Subject: Nano camera quadcopter, 100,000 a year

Hello,

We make and populate circuit boards for toys, and we already sell a four-channel 2.4 GHz handset. We now want our own nano camera quadcopter to go with it, for people who fly at home. We would like as much of the work as possible to stay on our board line. Hand wiring is what costs us most. We plan 100,000 aircraft a year, at a works cost of no more than US$12 each without the handset.

The aircraft travels in a compartment of the handset's box, 80 x 80 mm and 30 mm deep, with its propellers on. It should weigh no more than 22 g. It takes off from tables and short carpet, so leave 4 mm clear under the body.

We need about six minutes of hover on a charge. Full throttle should lift at least one and a half times the aircraft's weight, also late in the flight. It must answer the handset at 25 m, and the pilot must be able to tell nose from tail in a dim room. It records 640 x 480 video to a microSD card, which the user takes out without tools.

It charges from our existing USB lead, which gives 0.37 A and stops at 4.2 V. The lead's plug goes over a tongue 3.4 mm wide, 0.8 mm thick and at least 4 mm long, with two contacts on its upper face. A key or coin across those contacts must do no harm. EN 62115 for electric toys applies.

It will be flown indoors, dry, at 10 to 35 °C, and it will crash. It should fly on after a 1 m fall onto a hard floor.

Please send us a layout and your reasons for it.

Regards,
Product manager, toy electronics

The designer's answer:

**What six minutes and a 1 m fall ask for**

The lead stops at 4.2 V, so the supply is one lithium cell. I budget 19.6 g: motors 6.8 g, cell 4.5 g, shells about 4.6 g, board with its parts about 2.2 g, guard rings 0.6 g, and the rest about 1 g. Each rotor then lifts about 4.9 g in hover.

The hard load is the fall. If the aircraft stops from 1 m in 3 mm, it sees 1000 / 3 = 333 times its weight. That is 333 x 0.192 N = 64 N, at worst all on one foot.

**What holds the motors apart**

| Layout | For | Against |
|---|---|---|
| Moulded frame, small board in the middle | Cheap, small board | Motor and lamp wires must be laid by hand along every arm |
| Board alone as frame, with bare arms | Lightest, all on the board line | A 4 mm arm has a section modulus of 4 x 0.8² / 6 = 0.43 mm³. With the foot 8.6 mm away it breaks at about 0.43 x 400 / 8.6 = 20 N |
| Board clamped between two shells | Copper carries the current, the shells are to carry the fall | Two larger mouldings |

I take the third. The cost aim and the customer's board line both favour it. Upper and lower shell form an arch above and below each arm, about 7.5 mm deep where the bare board has 0.8 mm. The charging plug fixes the board's thickness at 0.8 mm, so the tongue is simply the board's tail.

Ground clearance, the belly's wall and the parts under the board put its top at 9.6 mm. Motors standing on it would put the hubs at 9.6 + 21.4 = 31 mm, too high for the box. They pass through the board instead, and their pods serve as feet. The hubs then end at 23.4 mm.

**Rotor and motor as one choice**

The motors are brushed coreless, 6 x 14 mm, with the propeller straight on the shaft. Each needs one transistor. Brushless motors would need four three-phase drivers, which the cost aim doesn't allow. A 7 x 16 mm motor scales to about 2.64 g, which brings the aircraft to 23.4 g, over the limit.

The rotors are 31 mm across on a 39 mm square. The box would take 35 mm rotors in their guard rings, but torque at a given thrust grows with diameter. Full thrust would need 0.3 x 35 / 31 = 0.34 mN m, and the motor is rated at 0.3.

| Each of the four rotors | Hover | Full throttle | Motor gives |
|---|---|---|---|
| Lift (estimate) | 4.9 g | 10.5 g | |
| Speed | 37,600 rpm | 55,000 rpm | 55,000 rpm |
| Torque | 0.14 mN m | 0.3 mN m | 0.3 rated, 0.8 peak |
| Current | 0.40 A | 0.8 A | |

The motor's own bearings carry the rotor. They see only 0.1 N of thrust, but a 0.1 g propeller running 0.05 mm off centre adds 0.17 N at full speed. The bore therefore has to be true.

One diagonal turns clockwise (A) and the other anticlockwise (B), so torques cancel and yaw can be steered. One rib on an arm matches one pip on a blade, and two match two.

**Holding a motor without glue**

Each can is pressed into the lower shell's foot. Four ribs there stand 0.05 mm into the can's 6 mm circle and are crushed by it. Only the foot locates the can. The board's ring is 6.4 mm and the upper cap's bore at least 6.15 mm, so neither fights the seat while cap and seat line up within 0.07 mm, which the first mouldings must show. The can stands on a 1 mm floor, and the cap's ceiling leaves 0.3 mm above it.

**Closing the arms**

Four 1 x 5 mm screws clamp shells and board together, one in each arm. Outboard of them, a loop on each foot springs over the board's tab by 0.25 mm and over a lug on the upper cap by 0.3 mm. The loop is 0.9 mm thick and free over about 4.8 mm, so its strain is about 1.5 x 0.9 x 0.3 / 4.8² = 1.8 %. ABS takes that for a few openings. The foot's rim is cut away behind the legs to give them that length.

**Cell above, card and button below**

The card socket and the power switch hang under the board. A 6.5 mm cell there would compete with them for room and would lie nearest the floor in a crash. It goes on top, under the canopy, whose high part rises between the rotor discs. It lies on a stiff film over two foam strips, with at least 0.6 mm above it to swell. The film is 1 mm above the board, so the chips must stay below that, even with the foam squeezed in a crash.

The cell gives 180 mAh and 25 x 0.18 = 4.5 A. Full throttle takes 4 x 0.8 + 0.25 = 3.5 A at 3.7 V. At 4.2 V it nears 4 x 0.8 x (4.2 / 3.7)² + 0.25 = 4.4 A. The cell can give that, but each motor would take 1.03 A and is rated at 0.8 A, so the controller must cap the drive on a fresh cell.

The camera looks 7° down. It lies on two ribs of the lower shell, and two ribs of the roof press it down through a foam pad.

**Materials and processes at 100,000 a year**

| Piece | Material | Process | What it asks of the shape |
|---|---|---|---|
| Upper shell | ABS | Injection moulding, one slide | 1° draft; nose and cheek slots leave toward the front |
| Lower shell | ABS | Injection moulding, no slide | A finger of the cavity rises through each loop |
| Propellers A and B | PA6 | Injection moulding | Blade crests of 0.55 to 0.65 mm up to the last half millimetre, so that they fill |
| Guard rings | Polypropylene | Injection moulding, no slide | Hooks bevelled by 30°, so that they spring off the core |
| Frame board | FR4, four layers | Etched, routed, reflowed on both sides | Inside corners of 0.5 mm for the router |
| Battery pads, camera pad | Adhesive foam | Die cutting | Plain rectangles |
| Battery insulator | Adhesive PET film | Die cutting | Plain rectangle |

The propellers are nylon because the bore, 0.75 mm on a 0.8 mm shaft, stretches by 7 %. An ABS hub held at that strain is likely to crack.

Bought parts are the motors, cell, camera with ribbon and plug, tactile switch, aerial wire, screws, and the chips, lamps and sockets on the board.

**Wires that remain**

Each motor's two leads leave at its foot, rise in a groove beside the can and are soldered on top of the arm. The cell has two leads. The camera's ribbon ends in a plug that is pressed straight down. The aerial is 29 mm of wire, near a quarter wave, and crosses the nose 3.5 to 5 mm above the board's copper. A lamp sits under the end of each arm, blue in front and red behind. The charging strips are to reach the cell through a resettable fuse, which isn't in the model yet.

**Assembly and service**

1. Populate and test the board; stick on the pads and the film.
2. Press the motors into the lower shell.
3. Lower the board over them until its tabs click in, and solder the motor leads from above.
4. Add the camera, its pad and the aerial.
5. Solder the cell last, so that no other joint is made on a live board.
6. Snap on the upper shell and drive the screws from below.
7. Clip a guard ring onto each upper cap.
8. Press on the propellers, with an anvil under each motor's floor.

To open it again, pull off the propellers, undo the four screws and spring the four loops. The guard rings stay on the upper shell. A new cell or motor needs a soldering iron.

**Check against the brief**

| Target | Verdict |
|---|---|
| 80 x 80 x 30 mm | Met: 73.6 x 73.6 x 23.4 mm over the guard rings, with 3.2 mm a side left |
| 22 g | Met on the budget, 19.6 g; first set to be weighed |
| 4 mm under the body | Met: 4.7 mm at the lead ducts |
| Six minutes of hover | Missed: 0.18 Ah / 1.86 A = 5.8 minutes, with nothing in reserve |
| Lift 1.5 times weight, also late | To be tested: 42 / 19.6 = 2.1 at 3.7 V, about 1.5 at 3.1 V, with nothing in reserve |
| 25 m range | To be tested with the customer's handset, whose radio protocol we must ask for |
| Nose from tail in the dark | To be tested: blue lamps in front, red behind |
| 640 x 480 to microSD | Resolution met by the camera; frame rate to be tested, and so is pulling the card with a fingernail at the recess in the left flank |
| Charging lead | Plug met: 3.4 x 0.8 mm, 4.3 mm free. Charge rate met by the cell's rating: 0.37 / 0.18 = 2.1 C |
| Shorted contacts, EN 62115 | To be tested, once a fuse is chosen that carries 0.37 A at 35 °C and trips before a key gets hot |
| 1 m fall | Not shown: the stress from 64 N on one foot or one propeller hub is to be worked out, then drops tested |
| Indoors, dry, 10 to 35 °C | Dry use only, as the shells have open slots; propeller grip to be tested warm and damp, late lift and charging at 10 °C, motor heat at 35 °C |
| Work on the board line | Met in part: the arms need no wires, but 8 + 2 + 1 = 11 joints are soldered by hand |
| US$12 | Not costed; parts and hand work must be priced before tooling. Brushed motors, board arms instead of wires and a lower mould without slides serve it |

The weak spots come from my own trades and stay open. Hover time falls short of six minutes. The video is compressed in software, which limits its frame rate; if that is too low, it needs a processor with a hardware encoder. The rings guard the blades from the side only, and a hard push can bend them inward, so they need more stiffness or a wider gap than 0.9 mm. The tips run at 89 m/s at full speed, and that must be judged under EN 71-1.

**Guarded blades and a fast charge**

Each rotor has a guard ring, clipped on before the propellers: it overhangs the canopy, so the upper shell's mould can't form it. It runs 0.9 mm outside the blade tips, on four spokes that pass below the blades. Two legs hook 0.3 mm into slots in the sides of the upper cap, at a strain of about 1.5 x 0.8 x 0.3 / 4.4² = 1.9 %.

Without rings the aircraft would weigh 19 g and lift an estimated 1.55 times that late in the flight. This allows 19 x 1.55 / 1.5 = 19.6 g, so all four may weigh 0.6 g, which makes them 0.9 mm thick. They are polypropylene, which bends where ABS would snap, and both lift and fall must be tested with them on.

The cell is specified for charging at 2.1 C, which covers the lead's 0.37 A; many allow only 1 C, or 0.18 A. A current limiter on the board is no way round this, as the lead would reach its 4.2 V early and may stop there.

The rings raise each motor's hover current from 0.39 to 0.402 A. Hover then draws 4 x 0.402 + 0.25 = 1.86 A, and a larger cell would cost the late lift. Would five minutes, or 86 % of the charge, do for the customer?

The model that follows has no remedy for the missing flight time, which waits for the customer's answer.

design.py (build123d, millimetres) builds the pieces and their assembly, and ends with product, the parts list, where each made piece names the folder of its shop programs. Its other words: bodies: what moves as one, the first standing still; joins: how the copies of a body hold; joints: a tree, each at 0 in the pose drawn; flexible: thin and springy; followers: pushed along until they touch; cables: drawn only; order: each copy with the way it comes from, and how far; show: about six seconds of the product at work; limbs: a latch, tab or flap that bends as part of its piece; yearly: how many are made in a year; spec: the ratings, loads, sizes and flows of such a product; drives: what moves each axis; balances: it walks, flies, swims or balances; tolerances: datums, sizes and fits that matter, by piece. Part 1 of 2:

FILE: design.py
"""Nano camera quadcopter: a circuit board as the frame, between two moulded shells. The nose points to +y."""

import math
from functools import cache

from build123d import *


# Layout
HALF_SPAN = 19.5  # centre to rotor axis, along x and along y
CORNERS = {"front right": (1, 1), "rear left": (-1, -1), "front left": (-1, 1), "rear right": (1, -1)}
HANDS = {"front right": "A", "rear left": "A", "front left": "B", "rear right": "B"}
SPIN = {"A": -1, "B": 1}  # seen from above, A turns clockwise
BLADE_ANGLES = {"front right": 134, "rear left": 133, "front left": 40, "rear right": 58}
BOARD_Z, BOARD_T = 8.8, 0.8
DECK = BOARD_Z + BOARD_T  # the upper shell's rim
WAIST = BOARD_Z + BOARD_T / 2
WALL = 1
DRAFT, SHUT_OFF = 1, 3  # degrees; the second where steel shuts on steel

# Canopy, nose to tail: shoulder, foot of the nose's facet, edge of the shoulder band, foot of the flank
CANOPY = [
    ((3.4, 23, 12.7), (6.6, 23, 2.5), (9, 23, -3), (9.1, 23, -6)),
    ((3.6, 21, 14), (5.9, 21, 6.4), (9, 21, 0.8), (9.1, 21, -2)),
    ((3.8, 19, 15.2), (5.3, 19, 10.3), (9, 19, 4.6), (9.1, 19, 1.5)),
    ((4, 17, 16.2), (5.1, 17, 13.3), (9, 17, 8.3), (9.2, 17, 4)),
    ((4.2, 14.5, 17.2), (4.9, 14.5, 15.8), (9, 14.5, 12.3), (9.4, 14.5, 6)),
    ((4.4, 11.5, 18.2), (4.8, 11.5, 17.7), (8.8, 11.5, 15.6), (9.8, 11.5, 7.5)),
    ((4.7, 8, 19), (5, 8, 18.9), (8.4, 8, 17.6), (10.3, 8, 8)),
    ((5, 4, 19.6), (5.3, 4, 19.5), (8.3, 4, 18.1), (10.4, 4, 8)),
    ((5.2, -0.5, 19.9), (5.5, -0.5, 19.8), (8.3, -0.5, 18.3), (10.4, -0.5, 8)),
    ((5.3, -5, 19.9), (5.6, -5, 19.8), (8.3, -5, 18.2), (10.4, -5, 8)),
    ((5.4, -9.3, 19.5), (5.7, -9.2, 19.4), (8.2, -8.7, 17.8), (9.8, -7.5, 8)),
    ((5.6, -12.4, 18.3), (5.9, -12.3, 18.2), (8, -11.3, 16.7), (9, -8.8, 7.9)),
    ((5.8, -14.2, 16.1), (6.1, -14.1, 16), (7.9, -13, 14.9), (8.6, -9.7, 7.7)),
    ((6.1, -15, 13), (6.4, -14.9, 12.9), (7.9, -14, 12.2), (8.4, -10.4, 7.5)),
    ((6.3, -15.5, 9.8), (6.6, -15.4, 9.7), (7.9, -14.7, 9.5), (8.3, -10.9, 7.2)),
    ((6.4, -15.7, 6.8), (6.7, -15.6, 6.8), (7.9, -15, 6.8), (8.2, -11.3, 6.8)),
]
CANOPY_BULGES = (0.03, 0, 0.07, 0)  # rise of roof, facet, band and flank over their chords
FACET_LEAN = 17
# Spine, and the wide saddle at its rear: y, half width and height of the top, half width and height of the foot
SPINE = [(19.5, 1, 14.8, 1.7, 13.6), (17.5, 1.2, 16.5, 1.9, 15.2), (15, 1.4, 17.9, 2.2, 16.5), (11.5, 1.6, 19.3, 2.5, 17.8),
         (6.5, 2, 20.4, 3, 18.9), (1.8, 2.2, 21, 3.3, 19.5), (-3, 2.3, 21.1, 3.4, 19.6), (-6.5, 2.3, 20.9, 3.4, 19.4),
         (-9.5, 2.4, 20.2, 3.4, 18.7), (-12, 2.4, 19, 3.2, 17.6), (-13.8, 2.4, 17.1, 3, 16)]
SADDLE = [(4, 4.2, 20.3, 4.9, 19), (0.5, 4.3, 20.6, 5, 19.3), (-3, 4.5, 20.7, 5.1, 19.4), (-6.5, 4.6, 20.5, 5.2, 19.2),
          (-9.5, 4.7, 19.8, 5.3, 18.6), (-11.8, 4.9, 18.8, 5.4, 17.6), (-13.5, 5, 17, 5.4, 15.9)]
SPINE_BULGE, SADDLE_BULGE = 0.02, 0.04
SADDLE_FRONT = ((2.8, 3.2, 20), (2.2, 1.8, 21), (5, -0.1, 19.9))  # three points of its swept front bevel
# Shallow panel in each flank, which runs out toward the nose: its floor (y, z), and the bevel round it
PANEL = [(-3.6, 20), (-3.6, 15), (-1.9, 14.2), (6.5, 11.6), (9.5, 11.6), (9.5, 20)]
PANEL_BEVEL = [(-6.4, 20), (-6.4, 13.6), (-3, 11.9), (6, 9.2), (9.5, 9.2), (9.5, 20)]
PANEL_AT, PANEL_LEAN, PANEL_SWEEP, PANEL_BEVEL_H = (7.6, -3.6, 18.5), 12, 3, 1.6
# Slot in each cheek: its throat, the bevelled rim round that, and the ends of the slide that forms both
CHEEK_SLOT = [(5.9, 17.3, 11.3), (8.2, 14.5, 12.4), (8.2, 13.7, 13.5), (5.9, 16.6, 12.3)]
CHEEK_RIM = [(5.5, 18.8, 10.7), (8.5, 15.3, 12.1), (8.5, 13.9, 14.1), (5.5, 17.5, 12.6)]
CHEEK_SLOT_Y = (11, 24)

# Nose
NOSE_Y, NOSE_TILT = 21.5, 7  # the camera looks slightly down
LENS_D, LENS_SEAT_D = 6.7, 6.8
NOSE_WALL, CRADLE_SIZE = 1.3, (15, 2.2)
NOSE_RIM_X, NOSE_RIM_Y, SEAM_GAP = 10, 16.8, 0.1  # ahead of the board the lower shell rises to the upper one
# Belly, nose to tail: chine, outer edge, top of the flank
BELLY = [
    ((5.2, 19.5, 11), (8.4, 16.7, 11), (8.6, 13.5, 11)),
    ((5.2, 19.2, 8.4), (8.3, 16.4, 8.5), (8.6, 13, 10.6)),
    ((5.2, 18, 6.4), (8, 15.3, 6.7), (8.8, 12.3, 10.3)),
    ((5.2, 15.3, 5.3), (7.7, 13, 5.8), (9.3, 11, 10)),
    ((5.3, 10, 5), (7.6, 9, 5.5), (10.6, 8, 10)),
    ((5.3, 4, 5), (7.6, 4, 5.6), (11.1, 4, 10)),
    ((5.3, -2, 5.2), (7.6, -2, 5.9), (11.2, -2, 10)),
    ((5.4, -7.5, 5.8), (7.6, -7.5, 6.4), (11, -7.5, 10)),
    ((5.8, -12.5, 6.8), (7.7, -12.5, 7.2), (9.8, -12.5, 10)),
    ((6.4, -17, 8.1), (7.8, -17, 8.3), (8.6, -17, 10.6)),
]
BELLY_BULGES = (0.02, 0.04, 0)
CHIN, CHIN_BULGE = [(23, 3.4, 5.4, 4.9, 10.5), (18, 3.9, 5.3, 5.9, 10.5), (13, 4.4, 5.3, 6.6, 10.5)], 0.015  # rows as for the spine
TAIL = [(0, -15.8), (6.3, -15.5), (9.5, -13.9)]  # in plan: middle, corner, and on into the arm
TAIL_LEAN = 35  # below the rim
# Vents in the right half of the belly
VENTS = [[(3.9, -6.9), (3.3, -0.9), (1, -2.2), (2.4, -5.8)],
         [(1, -0.3), (3.2, 1.1), (2.3, 3.9), (1, 6.5)],
         [(4.2, 3.2), (3.7, 9.6), (2.6, 12.9), (0.8, 15.5), (1.2, 8.9)]]
VENT_R = 0.3
# Power button: a springy tab between two slits
SLIT_X, SLIT_W, TAB_ROOT_Y = 3.3, 1, -8.2
BUTTON_Y, BUTTON_Z, BUTTON_LIP, BUTTON_LEAN = (-15.9, -10.2), 6.3, 8, 22
BUTTON_FLOOR, NUB_D, NUB_GAP = 7.5, 1.6, 0.2
SWITCH_Y, SWITCH_SIZE, SWITCH_H, PLUNGER_D, SWITCH_TRAVEL = -13.3, (3, 2, 0.4), 0.6, 1, 0.15
# Card slot in the left flank: microSD, 11 x 15 x 1. The recess bares the card behind its grip ridge, for a fingernail
CARD_Y, CARD_SLOT_W, CARD_SLOT_X, CARD_RECESS_X, CARD_LEDGE = -0.8, 12, -8.5, -6.7, 7.1

# Arms, root to pod: edge on the waist's side, edge on the other side, distance from the centre, ridge, keel, bulge of that other side
FRONT_ARM = [((8, 1.5), (6.3, 17.2), 9, 17.7, 5.6, 0.1), ((10.1, 4.5), (8.3, 16.5), 11.6, 17.5, 5.7, 0.1),
             ((12.1, 8.2), (10.3, 16), 14.6, 16.2, 6, 0.1), ((14.3, 11.3), (12.6, 16.4), 17.9, 14.7, 6.4, 0.1),
             ((16.4, 13.6), (14.5, 17.5), 21, 13.9, 6.7, 0.09), ((18.3, 15.2), (15.7, 18.5), 23.6, 13.5, 6.8, 0.09),
             ((19.8, 16.4), (16.7, 19.6), 25.6, 13.4, 6.8, 0.09)]
REAR_ARM = [((8.2, -3.2), (6, -14.3), 9.6, 17.8, 6.4, 0.13), ((10.1, -5.9), (8, -14.8), 12.2, 17.7, 6.5, 0.13),
            ((11.9, -9.1), (10.2, -15), 15, 16, 6.7, 0.11), ((14.7, -12.5), (12.6, -16), 18.9, 14.4, 6.9, 0.09),
            ((16.6, -14.1), (14.3, -17.3), 21.5, 13.8, 6.9, 0.09), ((18.4, -15.3), (15.5, -18.4), 23.7, 13.5, 6.9, 0.09),
            ((19.8, -16.4), (16.6, -19.6), 25.6, 13.4, 6.9, 0.09)]
ARM_BULGE, KEEL_BULGE, ARM_BLEND = 0.075, 0.11, 0.5

# Motor, size 0614, coreless
MOTOR_D, MOTOR_L, MOTOR_Z, SHAFT_D, SHAFT_OUT = 6, 14, 2, 0.8, 4.8
MOTOR_CAP_D, MOTOR_CAP_L, MOTOR_NOSE_D, MOTOR_NOSE_L, SHAFT_IN = 5.6, 1.1, 2.2, 0.4, 12
MOTOR_TOP = MOTOR_Z + MOTOR_L
LEAD_D, LEAD_PITCH = 0.4, 1

# Pods, each in its own frame: x outward along the arm
POD_R, POD_TOP, POD_EDGE, HUB_HOLE_D = 4.3, 17.2, 0.3, 3.7
CAP_CURVE, FOOT_CURVE = [(4.1, 13.5), (3.7, POD_TOP)], [(4.1, 4.5), (3.7, 0)]
SEAT_D, SEAT_TOP, GRIP_D, GRIP_RIB_R, GRIP_ANGLES = 6, 7.5, 5.9, 0.3, (62, 118, 242, 298)  # four ribs in the seat are crushed by the can
BORE_D, CAP_BORE_D, MOTOR_PLAY = 6.4, 6.15, 0.3  # the seat alone locates the can: the board's ring and the cap stand clear of it
FLOOR_T, FLOOR_R, FLOOR_BACK = 1, 2.8, -0.5  # the motor stands on this floor, which is open for its leads
NOTCH_W, NOTCH_H, INNER_NOTCH_H, NOTCH_FLARE = 3.2, 4.3, 4.9, 22  # the notches' sides flare, to leave no feather edge
STRIP_W, STRIP_R, SLOT_W, SLOT_TOP = 2.8, 3.95, 1, 13.1  # the sunken strip that carries the lug, and the slots beside it
LOOP_IN, LOOP_OUT, CATCH = 4.75, 5.65, 0.3  # the loop is 0.9 thick, for a wall that fills
LUG_W, LUG_R, LUG_TOP = 2.6, LOOP_IN + CATCH, 10.85
LOOP_BEVEL = (0.4, 0.55)
LEG_RELIEF_Y, LEG_RELIEF_ANGLE, LEG_RELIEF_Z, LEG_RELIEF_R = 1.9, 52, (6.2, 8.1), 0.6  # the foot's rim is cut away behind each leg, so that it bends over its whole length
LOOP_ROOT, LOOP_KNEE, WINDOW_TOP, LOOP_TOP = 4, 7.8, 11, 12.2
LEG_ANGLE, LEG_LEAN = 33, 25
LOOP_W, LOOP_TOP_W, WINDOW_W, WINDOW_TOP_W = 6.2, 5.1, 4, 3.3
TAB_W, TAB_ROOT_W, TAB_R = 3.1, 4, 5
LAMP_X, LAMP_NOTCH = 4.1, (1.8, 0.9)  # a lamp under the tab, in a notch of the foot's rim
MARK_X, MARK_PITCH, MARK_SIZE, MARKS = -4.7, 1, (0.45, 1.6, 0.25), {"A": 1, "B": 2}
# The motor's leads leave its cap, turn up beside the can in a groove, pass a notch in the board's ring and lie on two pads of the arm
LEAD_X, LEAD_RISE_X, LEAD_PAD_X, LEAD_PAD = -0.9, -3.3, -5.5, (1.6, 0.6)
GROOVE_W, GROOVE_X, RING_NOTCH_X = 1.8, -3.7, -4.3
SOLDER_W, SOLDER_H, SOLDER_X = 2.2, 0.8, -6.7
DUCT_W, DUCT_X = 3.4, -4.6
KEEL_RIB = (2.2, -7.2, 6.7)  # it runs on from the duct under the arm: width, end and height

# Screws, one in each arm
SCREW_D, SCREW_L, SCREW_HEAD_D, SCREW_HEAD_H = 1, 5, 1.9, 0.83
SCREWS = [(side * x, y) for x, y in ((11.5, 11.5), (13.2, -13.6)) for side in (1, -1)]
SCREW_Z, WELL_D, CLEARANCE_D = 7.3, 2.2, 1.3
COLLAR_D, COLLAR_Z = 3.7, 6.6
PILOT_D, PILOT_TOP, BOSS_SIZE = 0.8, 13, (5.6, 2.6)
WELL_BOSS_SIZE = (14, 4.4)

# Propeller: z = 0 at the foot of the hub
PROP_Z, PROP_R, HUB_D, BALL_D, HUB_H, DIMPLE_D = 17, 15.5, 2.8, 3.1, 6.4, 1
PROP_BORE, PROP_BORE_TOL, DIMPLE_H = 0.75, 0.03, 1.4  # the bore's grip on the shaft alone drives the propeller and holds it on
PROP_BORE_L = MOTOR_TOP + SHAFT_OUT - PROP_Z  # the shaft's tip stops in the bore, which keeps the hub off the motor
BLADE_Z, BLADE_CHORD, BLADE_WIDEST, BLADE_ROOT_CHORD, BLADE_CAMBER = 4.3, 4.6, 8.5, 2.1, 0.04
BLADE_PITCH = (30, 9)  # at the root and at the tip
BLADE_T, BLADE_EDGE = (0.65, 0.55), 0.2
AEROFOIL = [(0.04, 0.35), (0.16, 0.8), (0.38, 1), (0.6, 0.9), (0.8, 0.5), (1, 0)]  # share of the chord behind the leading edge, and of the crest's swell there
PIP_X, PIP_D, PIP_H = 2.8, 0.6, 0.15

# Guard ring: it stands on the upper cap, and two legs hook into slots in the cap's sides
GUARD_R, GUARD_T, GUARD_Z = PROP_R + 0.9, 0.9, 20.9  # the ring's inside, its thickness and its underside
GUARD_HOLE_D, GUARD_PLATE_D = 4.6, 7.2
GUARD_SPOKE_W, GUARD_SPOKE_ANGLES = 0.8, (45, 135, 225, 315)
GUARD_SLOT_W, GUARD_LEG_W, GUARD_LEG_R, GUARD_LEG_Z, GUARD_HOOK_R = 1.8, 1.3, 4.25, 12, 3.83

# Camera
BARREL_L, CAMERA_SIZE, CAMERA_L = 3.9, 6.4, 6.5
# Its body lies on two ribs with a lip behind it, and two ribs of the roof press a foam pad onto it
CAMERA_RIB_X, PRESS_RIB_X, RIB_T, CAMERA_LIP_H = 2.65, 1.8, 0.9, 0.5
CAMERA_PAD_SIZE, CAMERA_PAD_SQUEEZE = (6, 3, 1), 0.35
RIBBON_W, RIBBON_T, RIBBON_R, RIBBON_RISE = 5.5, 0.12, 0.75, 2.1
PLUG_Y, PLUG_SIZE, SOCKET_H, STACK_H = 11.9, (5.6, 2.6, 0.3), 0.8, 1  # SlimStack 502430 plug, 2 x 10 ways at 0.4, which is pressed straight down into its socket
# Board
TONGUE_W, TONGUE_Y = 3.4, -20.2  # the charging lead's plug fits this tongue
TONGUE_BEVEL, TONGUE_BEVEL_L = 30, 0.4
CAMERA_NOTCH_W, CAMERA_NOTCH_Y, ROUTER_R = 7.6, 14.55, 0.5
# Cell, 3.7 V 180 mAh. It is stuck on a stiff insulating sheet, which two foam strips hold just over the chips
CELL_SIZE, CELL_R, CELL_END_R, CELL_Y, CELL_HEAD = (14.5, 23, 6.5), 2.9, 1.2, -1.1, (11, 1.6, 3.4)
CELL_SWELL, CELL_GAP = 0.6, 0.2  # the canopy's room for an aged cell: over it, and round it
PAD_SIZE, PAD_R, PAD_Y = (10, 3, 1), 0.6, (-9.8, 7.9)
SHEET_SIZE = (11, 22, 0.2)
SHEET_Z = DECK + PAD_SIZE[2]
CELL_Z = SHEET_Z + SHEET_SIZE[2]
CELL_LEAD_D, CELL_LEAD_HOLE_D, CELL_LEAD_X, CELL_LEAD_AT = 0.8, 0.9, 4.6, (5.6, 14.6)
# Aerial: a quarter wave of insulated wire, which rises in the front right arm and crosses the nose well above the board's copper
AERIAL_D, AERIAL_HOLE_D, AERIAL_R, AERIAL_AT = 0.5, 0.6, 1.5, (9, 8.4)
AERIAL_WAY = [(*AERIAL_AT, 13.4), (7.6, 11.5, 13.3), (6.1, 13.4, 13.7), (2.6, 14.2, 14.9)]  # its right half

LOW = (Align.CENTER, Align.CENTER, Align.MIN)
HIGH = (Align.CENTER, Align.CENTER, Align.MAX)
PODS = {name: Location((x * HALF_SPAN, y * HALF_SPAN, 0), (0, 0, math.degrees(math.atan2(y, x)))) for name, (x, y) in CORNERS.items()}
NOSE = Location((0, NOSE_Y, DECK), (-90 - NOSE_TILT, 0, 0))  # z along the line of sight, y down


def tan(degrees):
    return math.tan(math.radians(degrees))


def skin(rows, bulges, wall=0.0):
    """A solid lofted through rows of corners. Each side bulges by a share of its chord, and a straight line closes the row. With wall: the room inside."""
    rows = [[Vector(p) for p in row] for row in rows]
    sections = []
    for k, row in enumerate(rows):
        middle = sum(row, Vector()) / len(row)
        normal = sum(((a - middle).cross(b - middle) for a, b in zip(row, row[1:] + row[:1])), Vector()).normalized()
        outward = [(b - a).cross(normal).normalized() for a, b in zip(row, row[1:])]
        runs = [b - a for a, b in zip(rows[max(k - 1, 0)], rows[min(k + 1, len(rows) - 1)])]
        corners = []
        for i, (corner, run) in enumerate(zip(row, runs)):
            a, b = outward[max(i - 1, 0)], outward[min(i, len(outward) - 1)]
            mitre = (a + b) / (1 + a.dot(b))
            slope = run.dot(mitre.normalized()) / run.dot(normal)
            corners.append(corner - mitre * wall * min(math.hypot(1, slope), 1.8))
        middles = [(a + b) / 2 + out * (b - a).length * bulge for a, b, out, bulge in zip(corners, corners[1:], outward, bulges[k])]
        sections.append([p for pair in zip(corners, middles) for p in pair] + corners[-1:])
    return Solid.make_loft([Wire([*(Edge.make_spline(points[i:i + 3], parameters=[0, 0.5, 1]) for i in range(0, len(points) - 1, 2)), Edge.make_line(points[-1], points[0])])
                            for points in halved(sections)])


def halved(rows):
    """The rows, with one more on a fair curve between each two."""
    padded = [[a * 2 - b for a, b in zip(rows[0], rows[1])], *rows, [a * 2 - b for a, b in zip(rows[-1], rows[-2])]]
    between = [[((b + c) * 9 - a - d) / 16 for a, b, c, d in zip(*padded[k:k + 4])] for k in range(len(rows) - 1)]
    return [row for pair in zip(rows, between) for row in pair] + rows[-1:]


def symmetric(rows, bulges, wall=0.0):
    """A skin of which rows and bulges give the right half, from the middle outward."""
    whole = [[(-x, y, z) for x, y, z in row[::-1]] + list(row) for row in rows]
    return skin(whole, [bulges[:0:-1] + bulges] * len(rows), wall)


def ridge(rows, bulge, wall=0.0):
    return symmetric([((top, y, top_z), (foot, y, foot_z)) for y, top, top_z, foot, foot_z in rows], (bulge, 0), wall)


def arms(upper, wall=0.0, length=None):
    """The four arms of a shell: pointed arches that stand on the board's outline."""
    solids = []
    for rows, way in ((FRONT_ARM[:length], 1), (REAR_ARM[:length], -1)):
        corners = [((*a, WAIST), (r / math.sqrt(2), way * r / math.sqrt(2), top if upper else keel), (*b, WAIST)) for a, b, r, top, keel, _ in rows]
        solids.append(skin(corners, [(ARM_BULGE, row[5]) if upper else (KEEL_BULGE, KEEL_BULGE) for row in rows], wall))
    return both_sides(*solids)


def both_sides(*solids):
    return [*solids, *(solid.mirror(Plane.YZ) for solid in solids)]


def at_pods(solid):
    return [place * solid for place in PODS.values()]


def slab(low, high):
    return Solid.make_box(70, 70, high - low, Plane((-35, -35, low)))


def turned(profile):
    """A profile (r, z) revolved about z."""
    with BuildPart() as part:
        with BuildSketch(Plane.XZ):
            Polygon(*profile, align=None)
        revolve()
    return part.part


def block(centre, size, start, end, radius=0.0, draft=DRAFT):
    """A rectangle in plan, drawn from one height to another and narrowing on the way."""
    with BuildPart() as part:
        with BuildSketch(Plane.XY.offset(start)):
            with Locations(centre):
                RectangleRounded(*size, radius) if radius else Rectangle(*size)
        extrude(amount=end - start, taper=draft)
    return part.part


def radial_prism(side, start, end, radius=0.0):
    """A symmetric outline, given by its side (half width, z), drawn out along a pod's x; its top corners are rounded."""
    with BuildPart() as part:
        with BuildSketch(Plane.YZ.offset(start)) as sketch:
            Polygon(*side, *((-y, z) for y, z in side[::-1]), align=None)
            if radius:
                fillet(sketch.vertices().group_by(Axis.Y)[-1], radius)
        extrude(amount=end - start, dir=(1, 0, 0))
    return part.part


def drafted(width, low, high, draft=DRAFT):
    """The side of an outline that narrows upward."""
    lean = (high - low) * tan(draft) / 2
    return [(width / 2 + lean, low), (width / 2 - lean, high)]


def barrel(rim, curve):
    with BuildPart() as part:
        with BuildSketch(Plane.XZ) as sketch:
            with BuildLine():
                ThreePointArc((POD_R, rim), *curve)
                Polyline(curve[-1], (0, curve[-1][1]), (0, rim), (POD_R, rim))
            make_face()
            fillet(sketch.vertices().sort_by_distance((*curve[-1], 0))[0], POD_EDGE)
        revolve()
    return part.part


def ahead_of_nose(back=0.0):
    return NOSE * Solid.make_box(19, 40, 8, Plane((-9.5, -15, -back)))


def lens_seat():
    return NOSE * Solid.make_cylinder(LENS_SEAT_D / 2, BARREL_L + 0.5, Plane((0, 0, -BARREL_L - 0.5)))


def screw_bosses(size, start, end):
    """A web across each arm, round its screw."""
    web = block((0, 0), size, start, end, 1.1, -DRAFT)
    return [Location((x, y, 0), (0, 0, -math.copysign(45, x * y))) * web for x, y in SCREWS]


# Upper shell


def flank_panels(wall=0.0):
    x0, y0, z0 = PANEL_AT
    floor = lambda y, z, out: (x0 + (y - y0) * tan(PANEL_SWEEP) + (z0 - z) * tan(PANEL_LEAN) + out - wall, y, z)
    ends = [Wire.make_polygon([floor(y, z, out) for y, z in outline]) for outline, out in ((PANEL, 0), (PANEL_BEVEL, PANEL_BEVEL_H))]
    return both_sides(Solid.make_loft(ends, ruled=True))


def saddle():
    a, b, c = map(Vector, SADDLE_FRONT)
    bevel = Plane(a, z_dir=(b - a).cross(c - a))
    with BuildPart() as part:
        add(ridge(SADDLE, SADDLE_BULGE))
        add(both_sides(bevel * Solid.make_box(30, 30, 10, Plane((-15, -15, 0)))), mode=Mode.SUBTRACT)
    return part.part


def cheek_slots():
    def end(outline, y, grow):
        middle = sum(map(Vector, outline), Vector()) / len(outline)
        return [(x + (x - middle.X) * grow, y, z + (z - middle.Z) * grow) for x, _, z in outline]

    outlines = end(CHEEK_SLOT, CHEEK_SLOT_Y[0], -0.1), CHEEK_SLOT, CHEEK_RIM, end(CHEEK_RIM, CHEEK_SLOT_Y[1], 0.1)
    return both_sides(Solid.make_loft([Wire.make_polygon(outline) for outline in outlines], ruled=True))


def motor_cap():
    """The upper pod, with its sunken strip and the lug that the loop hooks over."""
    sunk = turned([(STRIP_R + 0.2, DECK), (POD_R + 1, DECK), (POD_R + 1, POD_TOP), (CAP_CURVE[-1][0] + 0.05, POD_TOP), (STRIP_R, SLOT_TOP)])
    lug = turned([(MOTOR_D / 2, DECK), (LUG_R, DECK), (LUG_R - 0.02, LUG_TOP), (MOTOR_D / 2, LUG_TOP)])
    sunk, lug = sunk & radial_prism(drafted(STRIP_W + 0.3, DECK, POD_TOP, -DRAFT), 0, 6), lug & radial_prism(drafted(LUG_W, DECK, LUG_TOP), 0, 6)
    with BuildPart() as cap:
        add(barrel(DECK, CAP_CURVE))
        add(sunk, mode=Mode.SUBTRACT)
        add(lug)
    return cap.part


def cap_room():
    """The motor's room in the upper pod, the hub's hole, the slots beside the strip and for the guard ring, and room for the leads' solder."""
    ceiling = MOTOR_TOP + MOTOR_PLAY
    reach = turned([(0, WAIST), (POD_R + 0.3, WAIST), (POD_R, SLOT_TOP + 1), (0, SLOT_TOP + 1)])
    slot = radial_prism(drafted(SLOT_W, WAIST, SLOT_TOP, SHUT_OFF), 1.5, 5, SLOT_W / 2 - 0.15)
    slots = [Pos(0, side * (STRIP_W + SLOT_W) / 2) * slot & reach for side in (1, -1)]
    guard_slot = radial_prism(drafted(GUARD_SLOT_W, WAIST, SLOT_TOP, SHUT_OFF), 1.5, 5, 0.3)
    slots += [Rot(0, 0, side * 90) * guard_slot & reach for side in (1, -1)]
    with BuildPart() as room:
        add(turned([(0, WAIST), (BORE_D / 2 + 0.55, WAIST), (BORE_D / 2 - 0.03, DECK + 0.3), (CAP_BORE_D / 2, ceiling),
                    (HUB_HOLE_D / 2 + 0.03, ceiling), (HUB_HOLE_D / 2 - 0.03, POD_TOP + 0.5), (0, POD_TOP + 0.5)]))
        add(slots)
        add(radial_prism(drafted(SOLDER_W, WAIST, DECK + SOLDER_H), SOLDER_X, -2, 0.5))
    return room.part


def joins_cap(edge):
    """Whether an edge is one where an arm runs into its cap."""
    points = [Vector(abs(p.X) - HALF_SPAN, abs(p.Y) - HALF_SPAN, 0) for p in edge.positions([0, 0.5, 1])]
    return DECK + 0.1 < edge.center().Z < SLOT_TOP and all(p.length < POD_R + 0.01 and p.X + p.Y < -POD_R for p in points)


def arm_marks():
    """One rib across the ridge of an arm of type A, two on type B."""
    width, length, height = MARK_SIZE
    marks = []
    for name, (_, way) in CORNERS.items():
        (_, _, near, near_top, *_), (_, _, far, far_top, *_) = (FRONT_ARM if way > 0 else REAR_ARM)[4:6]
        for x in (MARK_X - k * MARK_PITCH for k in range(MARKS[HANDS[name]])):
            top = near_top + (far_top - near_top) * (HALF_SPAN * math.sqrt(2) + x - near) / (far - near) + height
            marks.append(PODS[name] * radial_prism([(length / 2 + 0.05, top - 1.9), (length / 2, top - 0.85), (0.2, top)], x - width / 2, x + width / 2))
    return marks


def cell_room():
    """What the cell fills when it has swollen, with a gap round it, drawn down to the rim."""
    width, length, height = CELL_SIZE
    with BuildPart() as room:
        with BuildSketch(Plane.XZ.offset(-CELL_Y)) as sketch:
            side = drafted(width + 2 * CELL_GAP, WAIST - 1, CELL_Z + height + CELL_SWELL)
            Polygon(*side, *((-x, z) for x, z in side[::-1]), align=None)
            fillet(sketch.vertices().group_by(Axis.Y)[-1], CELL_R + CELL_GAP + CELL_SWELL / 2)
        extrude(amount=length / 2 + CELL_GAP, both=True)
        fillet(room.faces().filter_by(Axis.Y).edges().filter_by_position(Axis.Z, WAIST, 20), CELL_END_R + CELL_GAP)
    return room.part


def camera_press():
    """Two ribs from the roof, whose undersides squeeze the pad on the camera's body."""
    under = NOSE * Solid.make_box(10, 10, 10, Plane((-5, CAMERA_PAD_SQUEEZE - CAMERA_PAD_SIZE[2] - CAMERA_SIZE / 2, -10)))
    return both_sides(block((PRESS_RIB_X, NOSE_Y - BARREL_L - 0.6), (RIB_T, 3), DECK + 3.5, 20, draft=-DRAFT / 2) - under)


@cache
def upper_skin():
    with BuildPart() as shell:
        add(symmetric(CANOPY, CANOPY_BULGES))
        add(flank_panels(), mode=Mode.SUBTRACT)
        add(saddle())
        add(ridge(SPINE, SPINE_BULGE))
        add(arms(upper=True))
        add([slab(-10, DECK), ahead_of_nose()], mode=Mode.SUBTRACT)
        add(at_pods(motor_cap()))
        fillet([edge for edge in shell.edges() if joins_cap(edge)], ARM_BLEND)
        add(arm_marks())
    return shell.part


@cache
def upper_room():
    """All that the core forms: the room under the canopy and the arms, the motors' rooms, the pilot holes and the lens seat."""
    nose = [(y, x, z, x + (z - WAIST + 1) * tan(FACET_LEAN), WAIST - 1) for (x, y, z), *_ in CANOPY[:6]]
    mouth = [(0, WAIST), (PILOT_D / 2 + 0.3, WAIST), (PILOT_D / 2 + 0.3, DECK), (PILOT_D / 2, DECK + 0.3)]
    pilots = [Pos(x, y) * turned([*mouth, (PILOT_D / 2, PILOT_TOP - 0.4), (0.15, PILOT_TOP), (0, PILOT_TOP)]) for x, y in SCREWS]
    with BuildPart() as room:
        add(symmetric([row[1:] for row in CANOPY[1:]], CANOPY_BULGES[:1] + CANOPY_BULGES[2:], WALL))
        add(flank_panels(WALL), mode=Mode.SUBTRACT)
        add(ridge(nose, CANOPY_BULGES[0], WALL))
        add(arms(True, WALL, length=6))
        add(cell_room())
        add([slab(-10, WAIST + 0.2), ahead_of_nose(NOSE_WALL), *screw_bosses(BOSS_SIZE, WAIST, 20)], mode=Mode.SUBTRACT)
        add(block((0, NOSE_Y - BARREL_L + 1.1), (12, WALL), DECK + 2, 20, draft=-DRAFT / 2), mode=Mode.SUBTRACT)  # closes the lens barrel's seat
        add(camera_press(), mode=Mode.SUBTRACT)
        add([*at_pods(cap_room()), *pilots, lens_seat()])
    return room.part


def make_upper_shell():
    with BuildPart() as shell:
        add(upper_skin())
        add(upper_room(), mode=Mode.SUBTRACT)
        add(cheek_slots(), mode=Mode.SUBTRACT)
    return shell.part


# Lower shell


def loop_window():
    return radial_prism([(WINDOW_W / 2 + 0.1, LOOP_ROOT - 1), (WINDOW_W / 2, BOARD_Z), (WINDOW_TOP_W / 2, WINDOW_TOP)], 0, 6, 0.2)


@cache
def foot():
    """The lower pod, with the loop that straddles the board's tab; the bevel inside the loop's top leads tab and lug in."""
    with BuildPart() as loop:
        add(turned([(POD_R - 0.5, LOOP_ROOT), (LOOP_OUT, LOOP_ROOT), (LOOP_OUT, LOOP_TOP), (LOOP_IN + LOOP_BEVEL[0], LOOP_TOP),
                    (LOOP_IN, LOOP_TOP - LOOP_BEVEL[1]), (LOOP_IN - 0.03, BOARD_Z), (POD_R - 0.5, BOARD_Z)]))
        for side in (1, -1):
            split(bisect_by=Plane(Rot(0, 0, side * LEG_ANGLE) * Location((LOOP_OUT, 0, LOOP_KNEE), (0, 90 + LEG_LEAN, 0))), keep=Keep.BOTTOM)
        add(radial_prism([(LOOP_W / 2 - 0.1, LOOP_ROOT - 1), (LOOP_W / 2, BOARD_Z), (LOOP_TOP_W / 2, LOOP_TOP)], 0, 6, 0.6), mode=Mode.INTERSECT)
        add(loop_window(), mode=Mode.SUBTRACT)
    rib_w, rib_x, rib_z = KEEL_RIB
    with BuildPart() as pod:
        add(barrel(BOARD_Z, FOOT_CURVE))
        add(loop.part)
        add(block((DUCT_X + 1.5, 0), (3, DUCT_W), BOARD_Z - 0.2, INNER_NOTCH_H - 0.2, 1))
        add(block(((rib_x - POD_R + 1) / 2, 0), (1 - POD_R - rib_x, rib_w), BOARD_Z - 0.4, rib_z, 0.9, SHUT_OFF))
    return pod.part


def foot_notch(height):
    with BuildPart() as notch:
        for x in (2, 5):
            side = drafted(NOTCH_W + 2 * (x - FLOOR_R - 0.6) * tan(NOTCH_FLARE), -1, height)
            with BuildSketch(Plane.YZ.offset(x)) as sketch:
                Polygon(*side, *((-y, z) for y, z in side[::-1]), align=None)
                fillet(sketch.vertices().group_by(Axis.Y)[-1], 0.3)
        loft(ruled=True)
    return notch.part


def foot_openings():
    """The hollow under the motor's floor, and the notch on either side of it."""
    under = MOTOR_Z - FLOOR_T
    with BuildPart() as openings:
        add([foot_notch(NOTCH_H), Rot(0, 0, 180) * foot_notch(INNER_NOTCH_H)])
        add(turned([(0, under), (FLOOR_R, under), (FLOOR_R + (SEAT_TOP - under) * tan(SHUT_OFF), SEAT_TOP), (0, SEAT_TOP)]), mode=Mode.SUBTRACT)
        add(radial_prism(drafted(GROOVE_W + 0.3, -1, MOTOR_Z + 0.3, SHUT_OFF), -3.2, FLOOR_BACK))
        add(turned([(0, -1), (FLOOR_R + 0.02, -1), (FLOOR_R - 0.05, under), (0, under)]))
    return openings.part


def lead_groove():
    low, high = INNER_NOTCH_H - 0.4, DECK + 0.3
    with BuildPart() as groove:
        with BuildSketch(Plane.XZ):
            Polygon((GROOVE_X + 0.1, low), (GROOVE_X, BOARD_Z - 0.8), (RING_NOTCH_X, BOARD_Z + 0.1), (RING_NOTCH_X - 0.05, high), (0, high), (0, low), align=None)
        extrude(amount=GROOVE_W, both=True)
        add(radial_prism(drafted(GROOVE_W, low - 1, high + 1, -DRAFT), -6, -1), mode=Mode.INTERSECT)
    return groove.part


def motor_seat():
    """The motor's room in the foot, with its ribs, the leads' groove, the lamp's notch and the reliefs behind the loop's legs."""
    top = DECK + 0.3
    rib = turned([(0, MOTOR_Z - 1), (GRIP_RIB_R + 0.02, MOTOR_Z - 1), (GRIP_RIB_R, SEAT_TOP), (0, SEAT_TOP)])
    rib = rib.split(Plane((0, 0, SEAT_TOP - 0.1), z_dir=(-1, 0, 0.35)), Keep.BOTTOM)  # bevelled, to lead the can in
    low, high = LEG_RELIEF_Z
    with BuildPart() as ramp:
        with BuildSketch(Plane.XZ) as sketch:
            Polygon((0, low), (POD_R - 0.25, low), (LOOP_IN - 0.05, high), (LOOP_IN - 0.04, BOARD_Z + 0.1), (0, BOARD_Z + 0.1), align=None)
            fillet(sketch.vertices().filter_by_position(Axis.X, 1, LOOP_IN).sort_by(Axis.Y)[:2], LEG_RELIEF_R)
        revolve()
    wedge = radial_prism(drafted(6, low - 1, top, -SHUT_OFF), 1, 6)
    reliefs = [Pos(0, side * (LEG_RELIEF_Y + 3)) * wedge & Rot(0, 0, side * LEG_RELIEF_ANGLE) * Pos(0, -side * 3) * wedge & ramp.part for side in (1, -1)]
    notch = radial_prism(drafted(LAMP_NOTCH[0], BOARD_Z - LAMP_NOTCH[1], top, -SHUT_OFF), 1, 6) & turned([(0, low), (POD_R - 0.02, low), (POD_R + 0.15, top), (0, top)])
    with BuildPart() as seat:
        add(turned([(0, MOTOR_Z), (SEAT_D / 2, MOTOR_Z), (SEAT_D / 2 + 0.07, SEAT_TOP), (BORE_D / 2 + 0.1, top), (0, top)]))
        add([Rot(0, 0, angle) * Pos(GRIP_D / 2 + GRIP_RIB_R, 0) * rib for angle in GRIP_ANGLES], mode=Mode.SUBTRACT)
        add([lead_groove(), notch, *reliefs])
    return seat.part


def behind_tail(wall=0.0, lean=0):
    middle, corner, side = [(x, y + wall) for x, y in TAIL]
    with BuildPart() as part:
        with BuildSketch(Plane.XY.offset(BOARD_Z)):
            with BuildLine():
                ThreePointArc((-corner[0], corner[1]), middle, corner)
                Polyline(corner, side, (side[0], TONGUE_Y), (-side[0], TONGUE_Y), (-side[0], side[1]), (-corner[0], corner[1]))
            make_face()
        extrude(amount=4, dir=(0, -tan(lean), 1), both=True)
    return part.part


@cache
def above_lower_rim():
    """All that lies above the lower shell's rim, which steps up ahead of the board."""
    with BuildPart() as part:
        add(slab(BOARD_Z, 20))
        add(block((0, NOSE_RIM_Y + 4), (2 * NOSE_RIM_X, 8), BOARD_Z, DECK - SEAM_GAP, draft=SHUT_OFF), mode=Mode.SUBTRACT)
    return part.part


@cache
def lower_skin():
    """The outside, still standing above the rim."""
    with BuildPart() as shell:
        add(symmetric(BELLY, BELLY_BULGES))
        add(behind_tail(lean=TAIL_LEAN), mode=Mode.SUBTRACT)
        add(ridge(CHIN, CHIN_BULGE))
        add(arms(upper=False))
        with Locations(*((x, y, COLLAR_Z) for x, y in SCREWS[2:])):
            Cone(COLLAR_D / 2 - 0.1, COLLAR_D / 2, WAIST - COLLAR_Z - 0.1, align=LOW)
        add(block((0, sum(BUTTON_Y) / 2), (2 * SLIT_X, BUTTON_Y[1] - BUTTON_Y[0]), BUTTON_LIP + 0.3, BUTTON_Z, 1.4, BUTTON_LEAN))
        add(ahead_of_nose(), mode=Mode.SUBTRACT)
    return shell.part


def camera_ribs():
    """The camera's body lies on them, and a lip takes a blow on the lens."""
    (_, front, front_z), (_, back, back_z) = ((NOSE * Pos(0, CAMERA_SIZE / 2, z)).position for z in (0.3 - BARREL_L, -CAMERA_L - 0.05))
    with BuildPart() as rib:
        with BuildSketch(Plane.YZ.offset(CAMERA_RIB_X)):
            Polygon((front, 4), (front, front_z), (back, back_z), (back - 0.02, back_z + CAMERA_LIP_H), (back - RIB_T, back_z + CAMERA_LIP_H), (back - RIB_T - 0.2, 4), align=None)
        extrude(amount=RIB_T / 2, both=True)
    return both_sides(rib.part)


@cache
def lower_room():
    """All that the core forms: the room under the board, the camera's cradle, the card's way, the button's back and the motors' seats."""
    top = DECK + 0.3
    camera = NOSE * Solid.make_box(CAMERA_SIZE + 0.1, 10, 5, Plane((-CAMERA_SIZE / 2 - 0.05, CAMERA_SIZE / 2 + 0.4 - 10, -BARREL_L + 0.05 - 5)))
    cradle = block((0, NOSE_Y - BARREL_L - 0.1), CRADLE_SIZE, 4, BOARD_Z - 0.2) - camera
    with BuildPart() as room:
        add(symmetric(BELLY, BELLY_BULGES, WALL))
        add(behind_tail(WALL), mode=Mode.SUBTRACT)
        add(ridge(CHIN, CHIN_BULGE, WALL))
        add([arm - screw_bosses(WELL_BOSS_SIZE, top, 4) for arm in arms(False, WALL, length=3)])
        add([slab(top, 20), ahead_of_nose(NOSE_WALL), cradle, *camera_ribs()], mode=Mode.SUBTRACT)
        add(block((CARD_RECESS_X - 2, CARD_Y), (4 + 2 * WALL, CARD_SLOT_W + 2 * WALL), 4, CARD_LEDGE), mode=Mode.SUBTRACT)
        add(block((CARD_SLOT_X + 1, CARD_Y), (3, CARD_SLOT_W - 0.2), top, CARD_LEDGE))
        add(block((0, SWITCH_Y + 0.6), (2 * SLIT_X, 4), top, BUTTON_FLOOR, draft=SHUT_OFF))
        add(block((0, BUTTON_Y[0]), (2 * SLIT_X + 0.4, 3), top, BUTTON_LIP, draft=SHUT_OFF))
        with Locations((0, SWITCH_Y, BUTTON_FLOOR - 0.5)):
            Cone(NUB_D / 2 + 0.2, NUB_D / 2, BOARD_Z - SWITCH_H - NUB_GAP - BUTTON_FLOOR + 0.5, align=LOW, mode=Mode.SUBTRACT)
        add([*at_pods(motor_seat()), lens_seat()])
    return room.part


@cache
def lower_openings():
    """All that the cavity forms from below: vents, slits, the card's recess, screw wells and the feet's hollows."""
    with BuildPart() as vents:
        with BuildSketch(Plane.XY.offset(4.6)) as sketch:
            for outline in VENTS:
                Polygon(*outline[::-1], align=None)
            fillet(sketch.vertices(), VENT_R)
        extrude(amount=2.8, dir=(0, 0, 1))
    slit = block((SLIT_X, TAB_ROOT_Y - 4.5), (SLIT_W + 0.1, 9), 5, DECK, 0.4)
    card = block((CARD_SLOT_X - 2, CARD_Y), (4, CARD_SLOT_W + 0.1), 4, DECK, 0.8) + block((CARD_RECESS_X - 2, CARD_Y), (4, CARD_SLOT_W - 0.3), 4, CARD_LEDGE + 0.3, 1.2)
    well = turned([(0, 5), (WELL_D / 2 + 0.06, 5), (WELL_D / 2, SCREW_Z), (CLEARANCE_D / 2, SCREW_Z), (CLEARANCE_D / 2, DECK), (0, DECK)])
    return [*both_sides(*vents.solids(), slit), card, *(Pos(x, y) * well for x, y in SCREWS), *at_pods(foot_openings())]


def make_lower_shell():
    with BuildPart() as shell:
        add(lower_skin())
        add(above_lower_rim(), mode=Mode.SUBTRACT)
        add(at_pods(foot()))
        add(lower_openings(), mode=Mode.SUBTRACT)
        add(lower_room(), mode=Mode.SUBTRACT)
    return shell.part


# Board


def pod_point(name, x, y, z=0.0):
    return tuple((PODS[name] * Pos(x, y, z)).position)


def lead_holes():
    """Where the cell's leads and the aerial are soldered: x, y and diameter."""
    return [*((side * CELL_LEAD_AT[0], CELL_LEAD_AT[1], CELL_LEAD_HOLE_D) for side in (1, -1)), (*AERIAL_AT, AERIAL_HOLE_D)]


@cache
def board_outline():
    front, rear = FRONT_ARM[1:], REAR_ARM[1:]
    with BuildSketch() as tab:
        Polygon((0, -TAB_ROOT_W / 2), (TAB_R, -TAB_W / 2), (TAB_R, TAB_W / 2), (0, TAB_ROOT_W / 2), align=None)
        Circle(TAB_R, mode=Mode.INTERSECT)
    with BuildSketch() as bore:
        Circle(BORE_D / 2)
        with Locations((RING_NOTCH_X + 1, 0)):
            RectangleRounded(2, GROOVE_W, ROUTER_R)
    with BuildSketch() as outline:
        with BuildLine():
            for arm in (front, rear):
                Spline(*(row[0] for row in arm))
                Spline(*(row[1] for row in arm))
                Line(arm[-1][0], arm[-1][1])
            Line(front[0][0], rear[0][0])
            Polyline(front[0][1], (CAMERA_NOTCH_W / 2, front[0][1][1]), (CAMERA_NOTCH_W / 2, CAMERA_NOTCH_Y), (0, CAMERA_NOTCH_Y),
                     (0, TONGUE_Y), (TONGUE_W / 2, TONGUE_Y), (TONGUE_W / 2, TAIL[0][1]), TAIL[1], rear[0][1])
        make_face()
        mirror(about=Plane.YZ)
        with Locations(*PODS.values()):
            Circle(POD_R)
            add(tab.sketch)
        fillet(outline.vertices(), ROUTER_R)
        with Locations(*PODS.values()):
            add(bore.sketch, mode=Mode.SUBTRACT)
    return outline.sketch


def make_frame_board():
    outline = board_outline()
    with BuildPart() as board:
        extrude(outline, amount=BOARD_T, dir=(0, 0, 1))
        with BuildSketch(Plane.YZ):
            for z, way in ((0, 1), (BOARD_T, -1)):
                Polygon((TONGUE_Y, z), (TONGUE_Y + TONGUE_BEVEL_L, z), (TONGUE_Y, z + way * TONGUE_BEVEL_L * tan(TONGUE_BEVEL)), align=None)
        extrude(amount=TONGUE_W, both=True, mode=Mode.SUBTRACT)
        for x, y, diameter in [*lead_holes(), *((x, y, CLEARANCE_D) for x, y in SCREWS)]:
            with Locations((x, y)):
                Hole(diameter / 2)
    return board.part


# Propellers


def blade_rows(count=12):
    """Root to tip: radius, chord, pitch angle and thickness. In plan the blade is two half ellipses."""
    first, last = -math.acos(BLADE_ROOT_CHORD / BLADE_CHORD), math.radians(85)
    root = PROP_BORE / 2 + 0.25
    for k in range(count):
        angle = first + (last - first) * k / (count - 1)
        radius = BLADE_WIDEST + math.sin(angle) * ((PROP_R - BLADE_WIDEST) / math.sin(last) if angle > 0 else (root - BLADE_WIDEST) / math.sin(first))
        inboard = 1 - radius / PROP_R
        yield (radius, BLADE_CHORD * math.cos(angle), BLADE_PITCH[1] + (BLADE_PITCH[0] - BLADE_PITCH[1]) * inboard**2,
               min(BLADE_T[1] + (BLADE_T[0] - BLADE_T[1]) * inboard, BLADE_EDGE + BLADE_CHORD * math.cos(angle) / 5))


def blade_plane(radius, pitch, spin):
    """x along the chord; the leading edge is the high one."""
    return Plane.YZ.offset(radius).location * Location((0, BLADE_Z, 0), (0, 0, spin * pitch))


def blade(spin):
    """Cambered sections with a round nose, which run out to a thin trailing edge."""
    sections = []
    for radius, chord, pitch, thickness in blade_rows():
        back = [(u, (BLADE_EDGE + (thickness - BLADE_EDGE) * swell) / 2) for u, swell in AEROFOIL]
        shape = [*back[::-1], (0, 0), *((u, -half) for u, half in back)]
        points = [Vector(spin * chord * (0.5 - u), half + 4 * BLADE_CAMBER * chord * u * (1 - u)) for u, half in shape[::spin]]
        sections.append(blade_plane(radius, pitch, spin) * Wire([Edge.make_spline(points, parameters=list(range(len(points)))), Edge.make_line(points[-1], points[0])]))
    return Solid.make_loft(sections)


def propeller(hand):
    ball_z = HUB_H - math.sqrt(BALL_D**2 - DIMPLE_D**2) / 2
    neck_z = ball_z - math.sqrt(BALL_D**2 - HUB_D**2) / 2
    with BuildPart() as prop:
        with BuildSketch(Plane.YZ):
            with BuildLine():
                Polyline((DIMPLE_D / 2, HUB_H), (DIMPLE_D / 4, HUB_H - DIMPLE_H), (0, HUB_H - DIMPLE_H), (0, PROP_BORE_L), (PROP_BORE / 2, PROP_BORE_L),
                         (PROP_BORE / 2, 0.3), (PROP_BORE / 2 + 0.2, 0), (HUB_D / 2 - 0.04, 0), (HUB_D / 2, neck_z))
                ThreePointArc((HUB_D / 2, neck_z), (BALL_D / 2, ball_z), (DIMPLE_D / 2, HUB_H))
            make_face()
        revolve()
        with PolarLocations(0, 2):
            add(blade(SPIN[hand]))
        with Locations(*((side * (PIP_X + k * MARK_PITCH), 0, BLADE_Z + 0.1) for side in (1, -1) for k in range(MARKS[hand]))):
            Cone(PIP_D / 2 - 0.05, PIP_D / 2, BLADE_T[0] / 2 + PIP_H, align=HIGH)
    return prop.part


def make_propeller_a():
    return propeller("A")


def make_propeller_b():
    return propeller("B")


def make_guard_ring():
    """In a pod's own frame. The hooks are bevelled above, to spring off the mould's core, and below, to lead them over the cap."""
    low, high, hook_z = POD_TOP, POD_TOP + GUARD_T, SLOT_TOP - 0.08
    with BuildPart() as spoke:
        with BuildSketch(Plane.XZ):
            Polygon((3, low + 0.1), (GUARD_R - 1.1, low + 1.3), (GUARD_R + 0.7, GUARD_Z + 0.2), (GUARD_R + 0.2, GUARD_Z + 0.6),
                    (GUARD_R - 1.6, high + 1.3), (3, high + 0.1), align=None)
        extrude(amount=GUARD_SPOKE_W / 2, both=True)
    hook = turned([(GUARD_LEG_R + 0.2, GUARD_LEG_Z), (GUARD_LEG_R + 0.8, GUARD_LEG_Z), (GUARD_LEG_R + 0.75, high), (GUARD_PLATE_D / 2 - 0.2, high),
                   (GUARD_PLATE_D / 2 - 0.2, low), (GUARD_LEG_R - 0.05, low), (GUARD_LEG_R, hook_z), (GUARD_HOOK_R, hook_z - 0.24), (GUARD_HOOK_R, hook_z - 0.5)])
    leg = radial_prism(drafted(GUARD_LEG_W, GUARD_LEG_Z, high), 0, 6)
    with BuildPart() as guard:
        add(turned([(GUARD_HOLE_D / 2, low), (GUARD_PLATE_D / 2, low), (GUARD_PLATE_D / 2, high), (GUARD_HOLE_D / 2, high)]))
        add([Rot(0, 0, angle) * spoke.part for angle in GUARD_SPOKE_ANGLES])
        add(turned([(GUARD_R, GUARD_Z), (GUARD_R + GUARD_T, GUARD_Z), (GUARD_R + GUARD_T - 0.02, GUARD_Z + GUARD_T), (GUARD_R + 0.02, GUARD_Z + GUARD_T)]))
        add([Rot(0, 0, side * 90) * leg & hook for side in (1, -1)])
    return guard.part

# Small made pieces


def die_cut(size):
    with BuildPart() as piece:
        with BuildSketch():
            RectangleRounded(*size[:2], PAD_R)
        extrude(amount=size[2])
    return piece.part


def make_cell_pad():
    return die_cut(PAD_SIZE)


def make_cell_sheet():
    return die_cut(SHEET_SIZE)


def make_camera_pad():
    return die_cut(CAMERA_PAD_SIZE)


# Bought parts


def make_motor_can():
    """z = 0 at the front face."""
    with BuildPart() as can:
        Cylinder(MOTOR_D / 2, MOTOR_L - MOTOR_CAP_L, align=HIGH)
        fillet(can.edges().group_by(Axis.Z)[-1], 0.3)
        chamfer(can.edges().group_by(Axis.Z)[0], 0.15)
        Cylinder(MOTOR_NOSE_D / 2, MOTOR_NOSE_L, align=LOW)
        with Locations((0, 0, MOTOR_NOSE_L)):
            Hole(SHAFT_D / 2 + 0.02, MOTOR_NOSE_L + SHAFT_IN + 0.05)
    return can.part


def make_motor_brush_cap():
    with BuildPart() as cap:
        with Locations((0, 0, -MOTOR_L)):
            Cylinder(MOTOR_CAP_D / 2, MOTOR_CAP_L, align=LOW)
        chamfer(cap.edges().group_by(Axis.Z)[0], 0.2)
    return cap.part


def make_motor_shaft():
    with BuildPart() as shaft:
        with Locations((0, 0, -SHAFT_IN)):
            Cylinder(SHAFT_D / 2, SHAFT_IN + SHAFT_OUT, align=LOW)
        chamfer(shaft.edges().group_by(Axis.Z)[-1], 0.1)
    return shaft.part


def make_camera():
    """z = 0 at the front of the barrel."""
    with BuildPart() as camera:
        with BuildSketch(Plane.XZ):
            Polygon((0, -0.5), (1.7, -0.5), (2.1, -0.25), (2.9, -0.25), (3, 0), (LENS_D / 2, 0), (LENS_D / 2, -BARREL_L), (0, -BARREL_L), align=None)
        revolve()
        with PolarLocations(LENS_D / 2 - 0.2, 3, 90):
            Box(1, 1.4, 0.5, mode=Mode.SUBTRACT)  # notches for the focusing key
        with Locations((0, 0, -0.9)):
            Cylinder(0.7, 1, align=LOW, mode=Mode.SUBTRACT)
        with BuildSketch(Plane.XY.offset(-BARREL_L)):
            RectangleRounded(CAMERA_SIZE, CAMERA_SIZE, 0.4)
        extrude(amount=BARREL_L - CAMERA_L)
    return camera.part


def make_camera_lens():
    with BuildPart() as lens:
        with BuildSketch(Plane.XZ):
            with BuildLine():
                Polyline((0, -0.35), (0, -0.9), (0.7, -0.9), (0.7, -0.6))
                RadiusArc((0.7, -0.6), (0, -0.35), -1.2)
            make_face()
        revolve()
    return lens.part


def make_camera_ribbon():
    """From the camera's back down to its plug and the stiffener over it, in the product's own frame."""
    _, back_y, back_z = (NOSE * Pos(0, 0, -CAMERA_L)).position
    low, start = DECK + STACK_H + RIBBON_T / 2, PLUG_Y + PLUG_SIZE[1] / 2
    high, upright = low + RIBBON_RISE, start + RIBBON_R + 0.2
    with BuildPart() as ribbon:
        with BuildSketch(Plane.YZ):
            with BuildLine():
                FilletPolyline((PLUG_Y, low), (upright, low), (upright, high), (back_y + (high - back_z) * tan(NOSE_TILT), high), radius=RIBBON_R)
            trace(line_width=RIBBON_T)
        extrude(amount=RIBBON_W / 2, both=True)
        with Locations((0, PLUG_Y, DECK + SOCKET_H)):
            Box(*PLUG_SIZE[:2], STACK_H - SOCKET_H + PLUG_SIZE[2], align=LOW)
    return ribbon.part


def make_cell():
    """The pouch, and ahead of it the tabs and the protection circuit under tape."""
    with BuildPart() as cell:
        Box(*CELL_SIZE, align=LOW)
        fillet(cell.edges().filter_by(Axis.Y), CELL_R)
        fillet(cell.faces().filter_by(Axis.Y).edges(), CELL_END_R)
        with BuildSketch(Plane.XZ.offset(-CELL_SIZE[1] / 2 - CELL_HEAD[1])):
            with Locations((0, CELL_SIZE[2] / 2 - 0.8)):
                RectangleRounded(CELL_HEAD[0], CELL_HEAD[2], 1.2)
        extrude(amount=CELL_HEAD[1] + 1.5)
    return cell.part


def make_aerial():
    """In the product's own frame."""
    foot = (*AERIAL_AT, BOARD_Z - 0.3)
    with BuildPart() as aerial:
        with BuildLine() as path:
            FilletPolyline(foot, *AERIAL_WAY, *((-x, y, z) for x, y, z in AERIAL_WAY[::-1]), radius=AERIAL_R)
        with BuildSketch(Plane(foot)):
            Circle(AERIAL_D / 2)
        sweep(path=path.line)
    return aerial.part


def make_switch_body():
    with BuildPart() as body:
        Box(*SWITCH_SIZE, align=LOW)
        with Locations((0, 0, SWITCH_SIZE[2])):
            Hole(PLUNGER_D / 2 + 0.03, 0.1 + SWITCH_TRAVEL)
    return body.part


def make_switch_plunger():
    with BuildPart() as plunger:
        with Locations((0, 0, SWITCH_H)):
            Cylinder(PLUNGER_D / 2, SWITCH_H - SWITCH_SIZE[2] + 0.1, align=HIGH)
    return plunger.part


def make_screw():
    with BuildPart() as screw:
        with BuildSketch(Plane.XZ):
            with BuildLine():
                Polyline((0.65, SCREW_HEAD_H), (0, SCREW_HEAD_H), (0, -SCREW_L), (0.1, -SCREW_L), (SCREW_D / 2, 0.8 - SCREW_L), (SCREW_D / 2, 0), (SCREW_HEAD_D / 2, 0), (SCREW_HEAD_D / 2, 0.45))
                RadiusArc((SCREW_HEAD_D / 2, 0.45), (0.65, SCREW_HEAD_H), -0.45)
            make_face()
        revolve()
        with Locations((0, 0, SCREW_HEAD_H)):
            Box(1, 0.25, 0.9, mode=Mode.SUBTRACT)
            Box(0.25, 1, 0.9, mode=Mode.SUBTRACT)
    return screw.part


def of_hand(hand):
    return [name for name in CORNERS if HANDS[name] == hand]
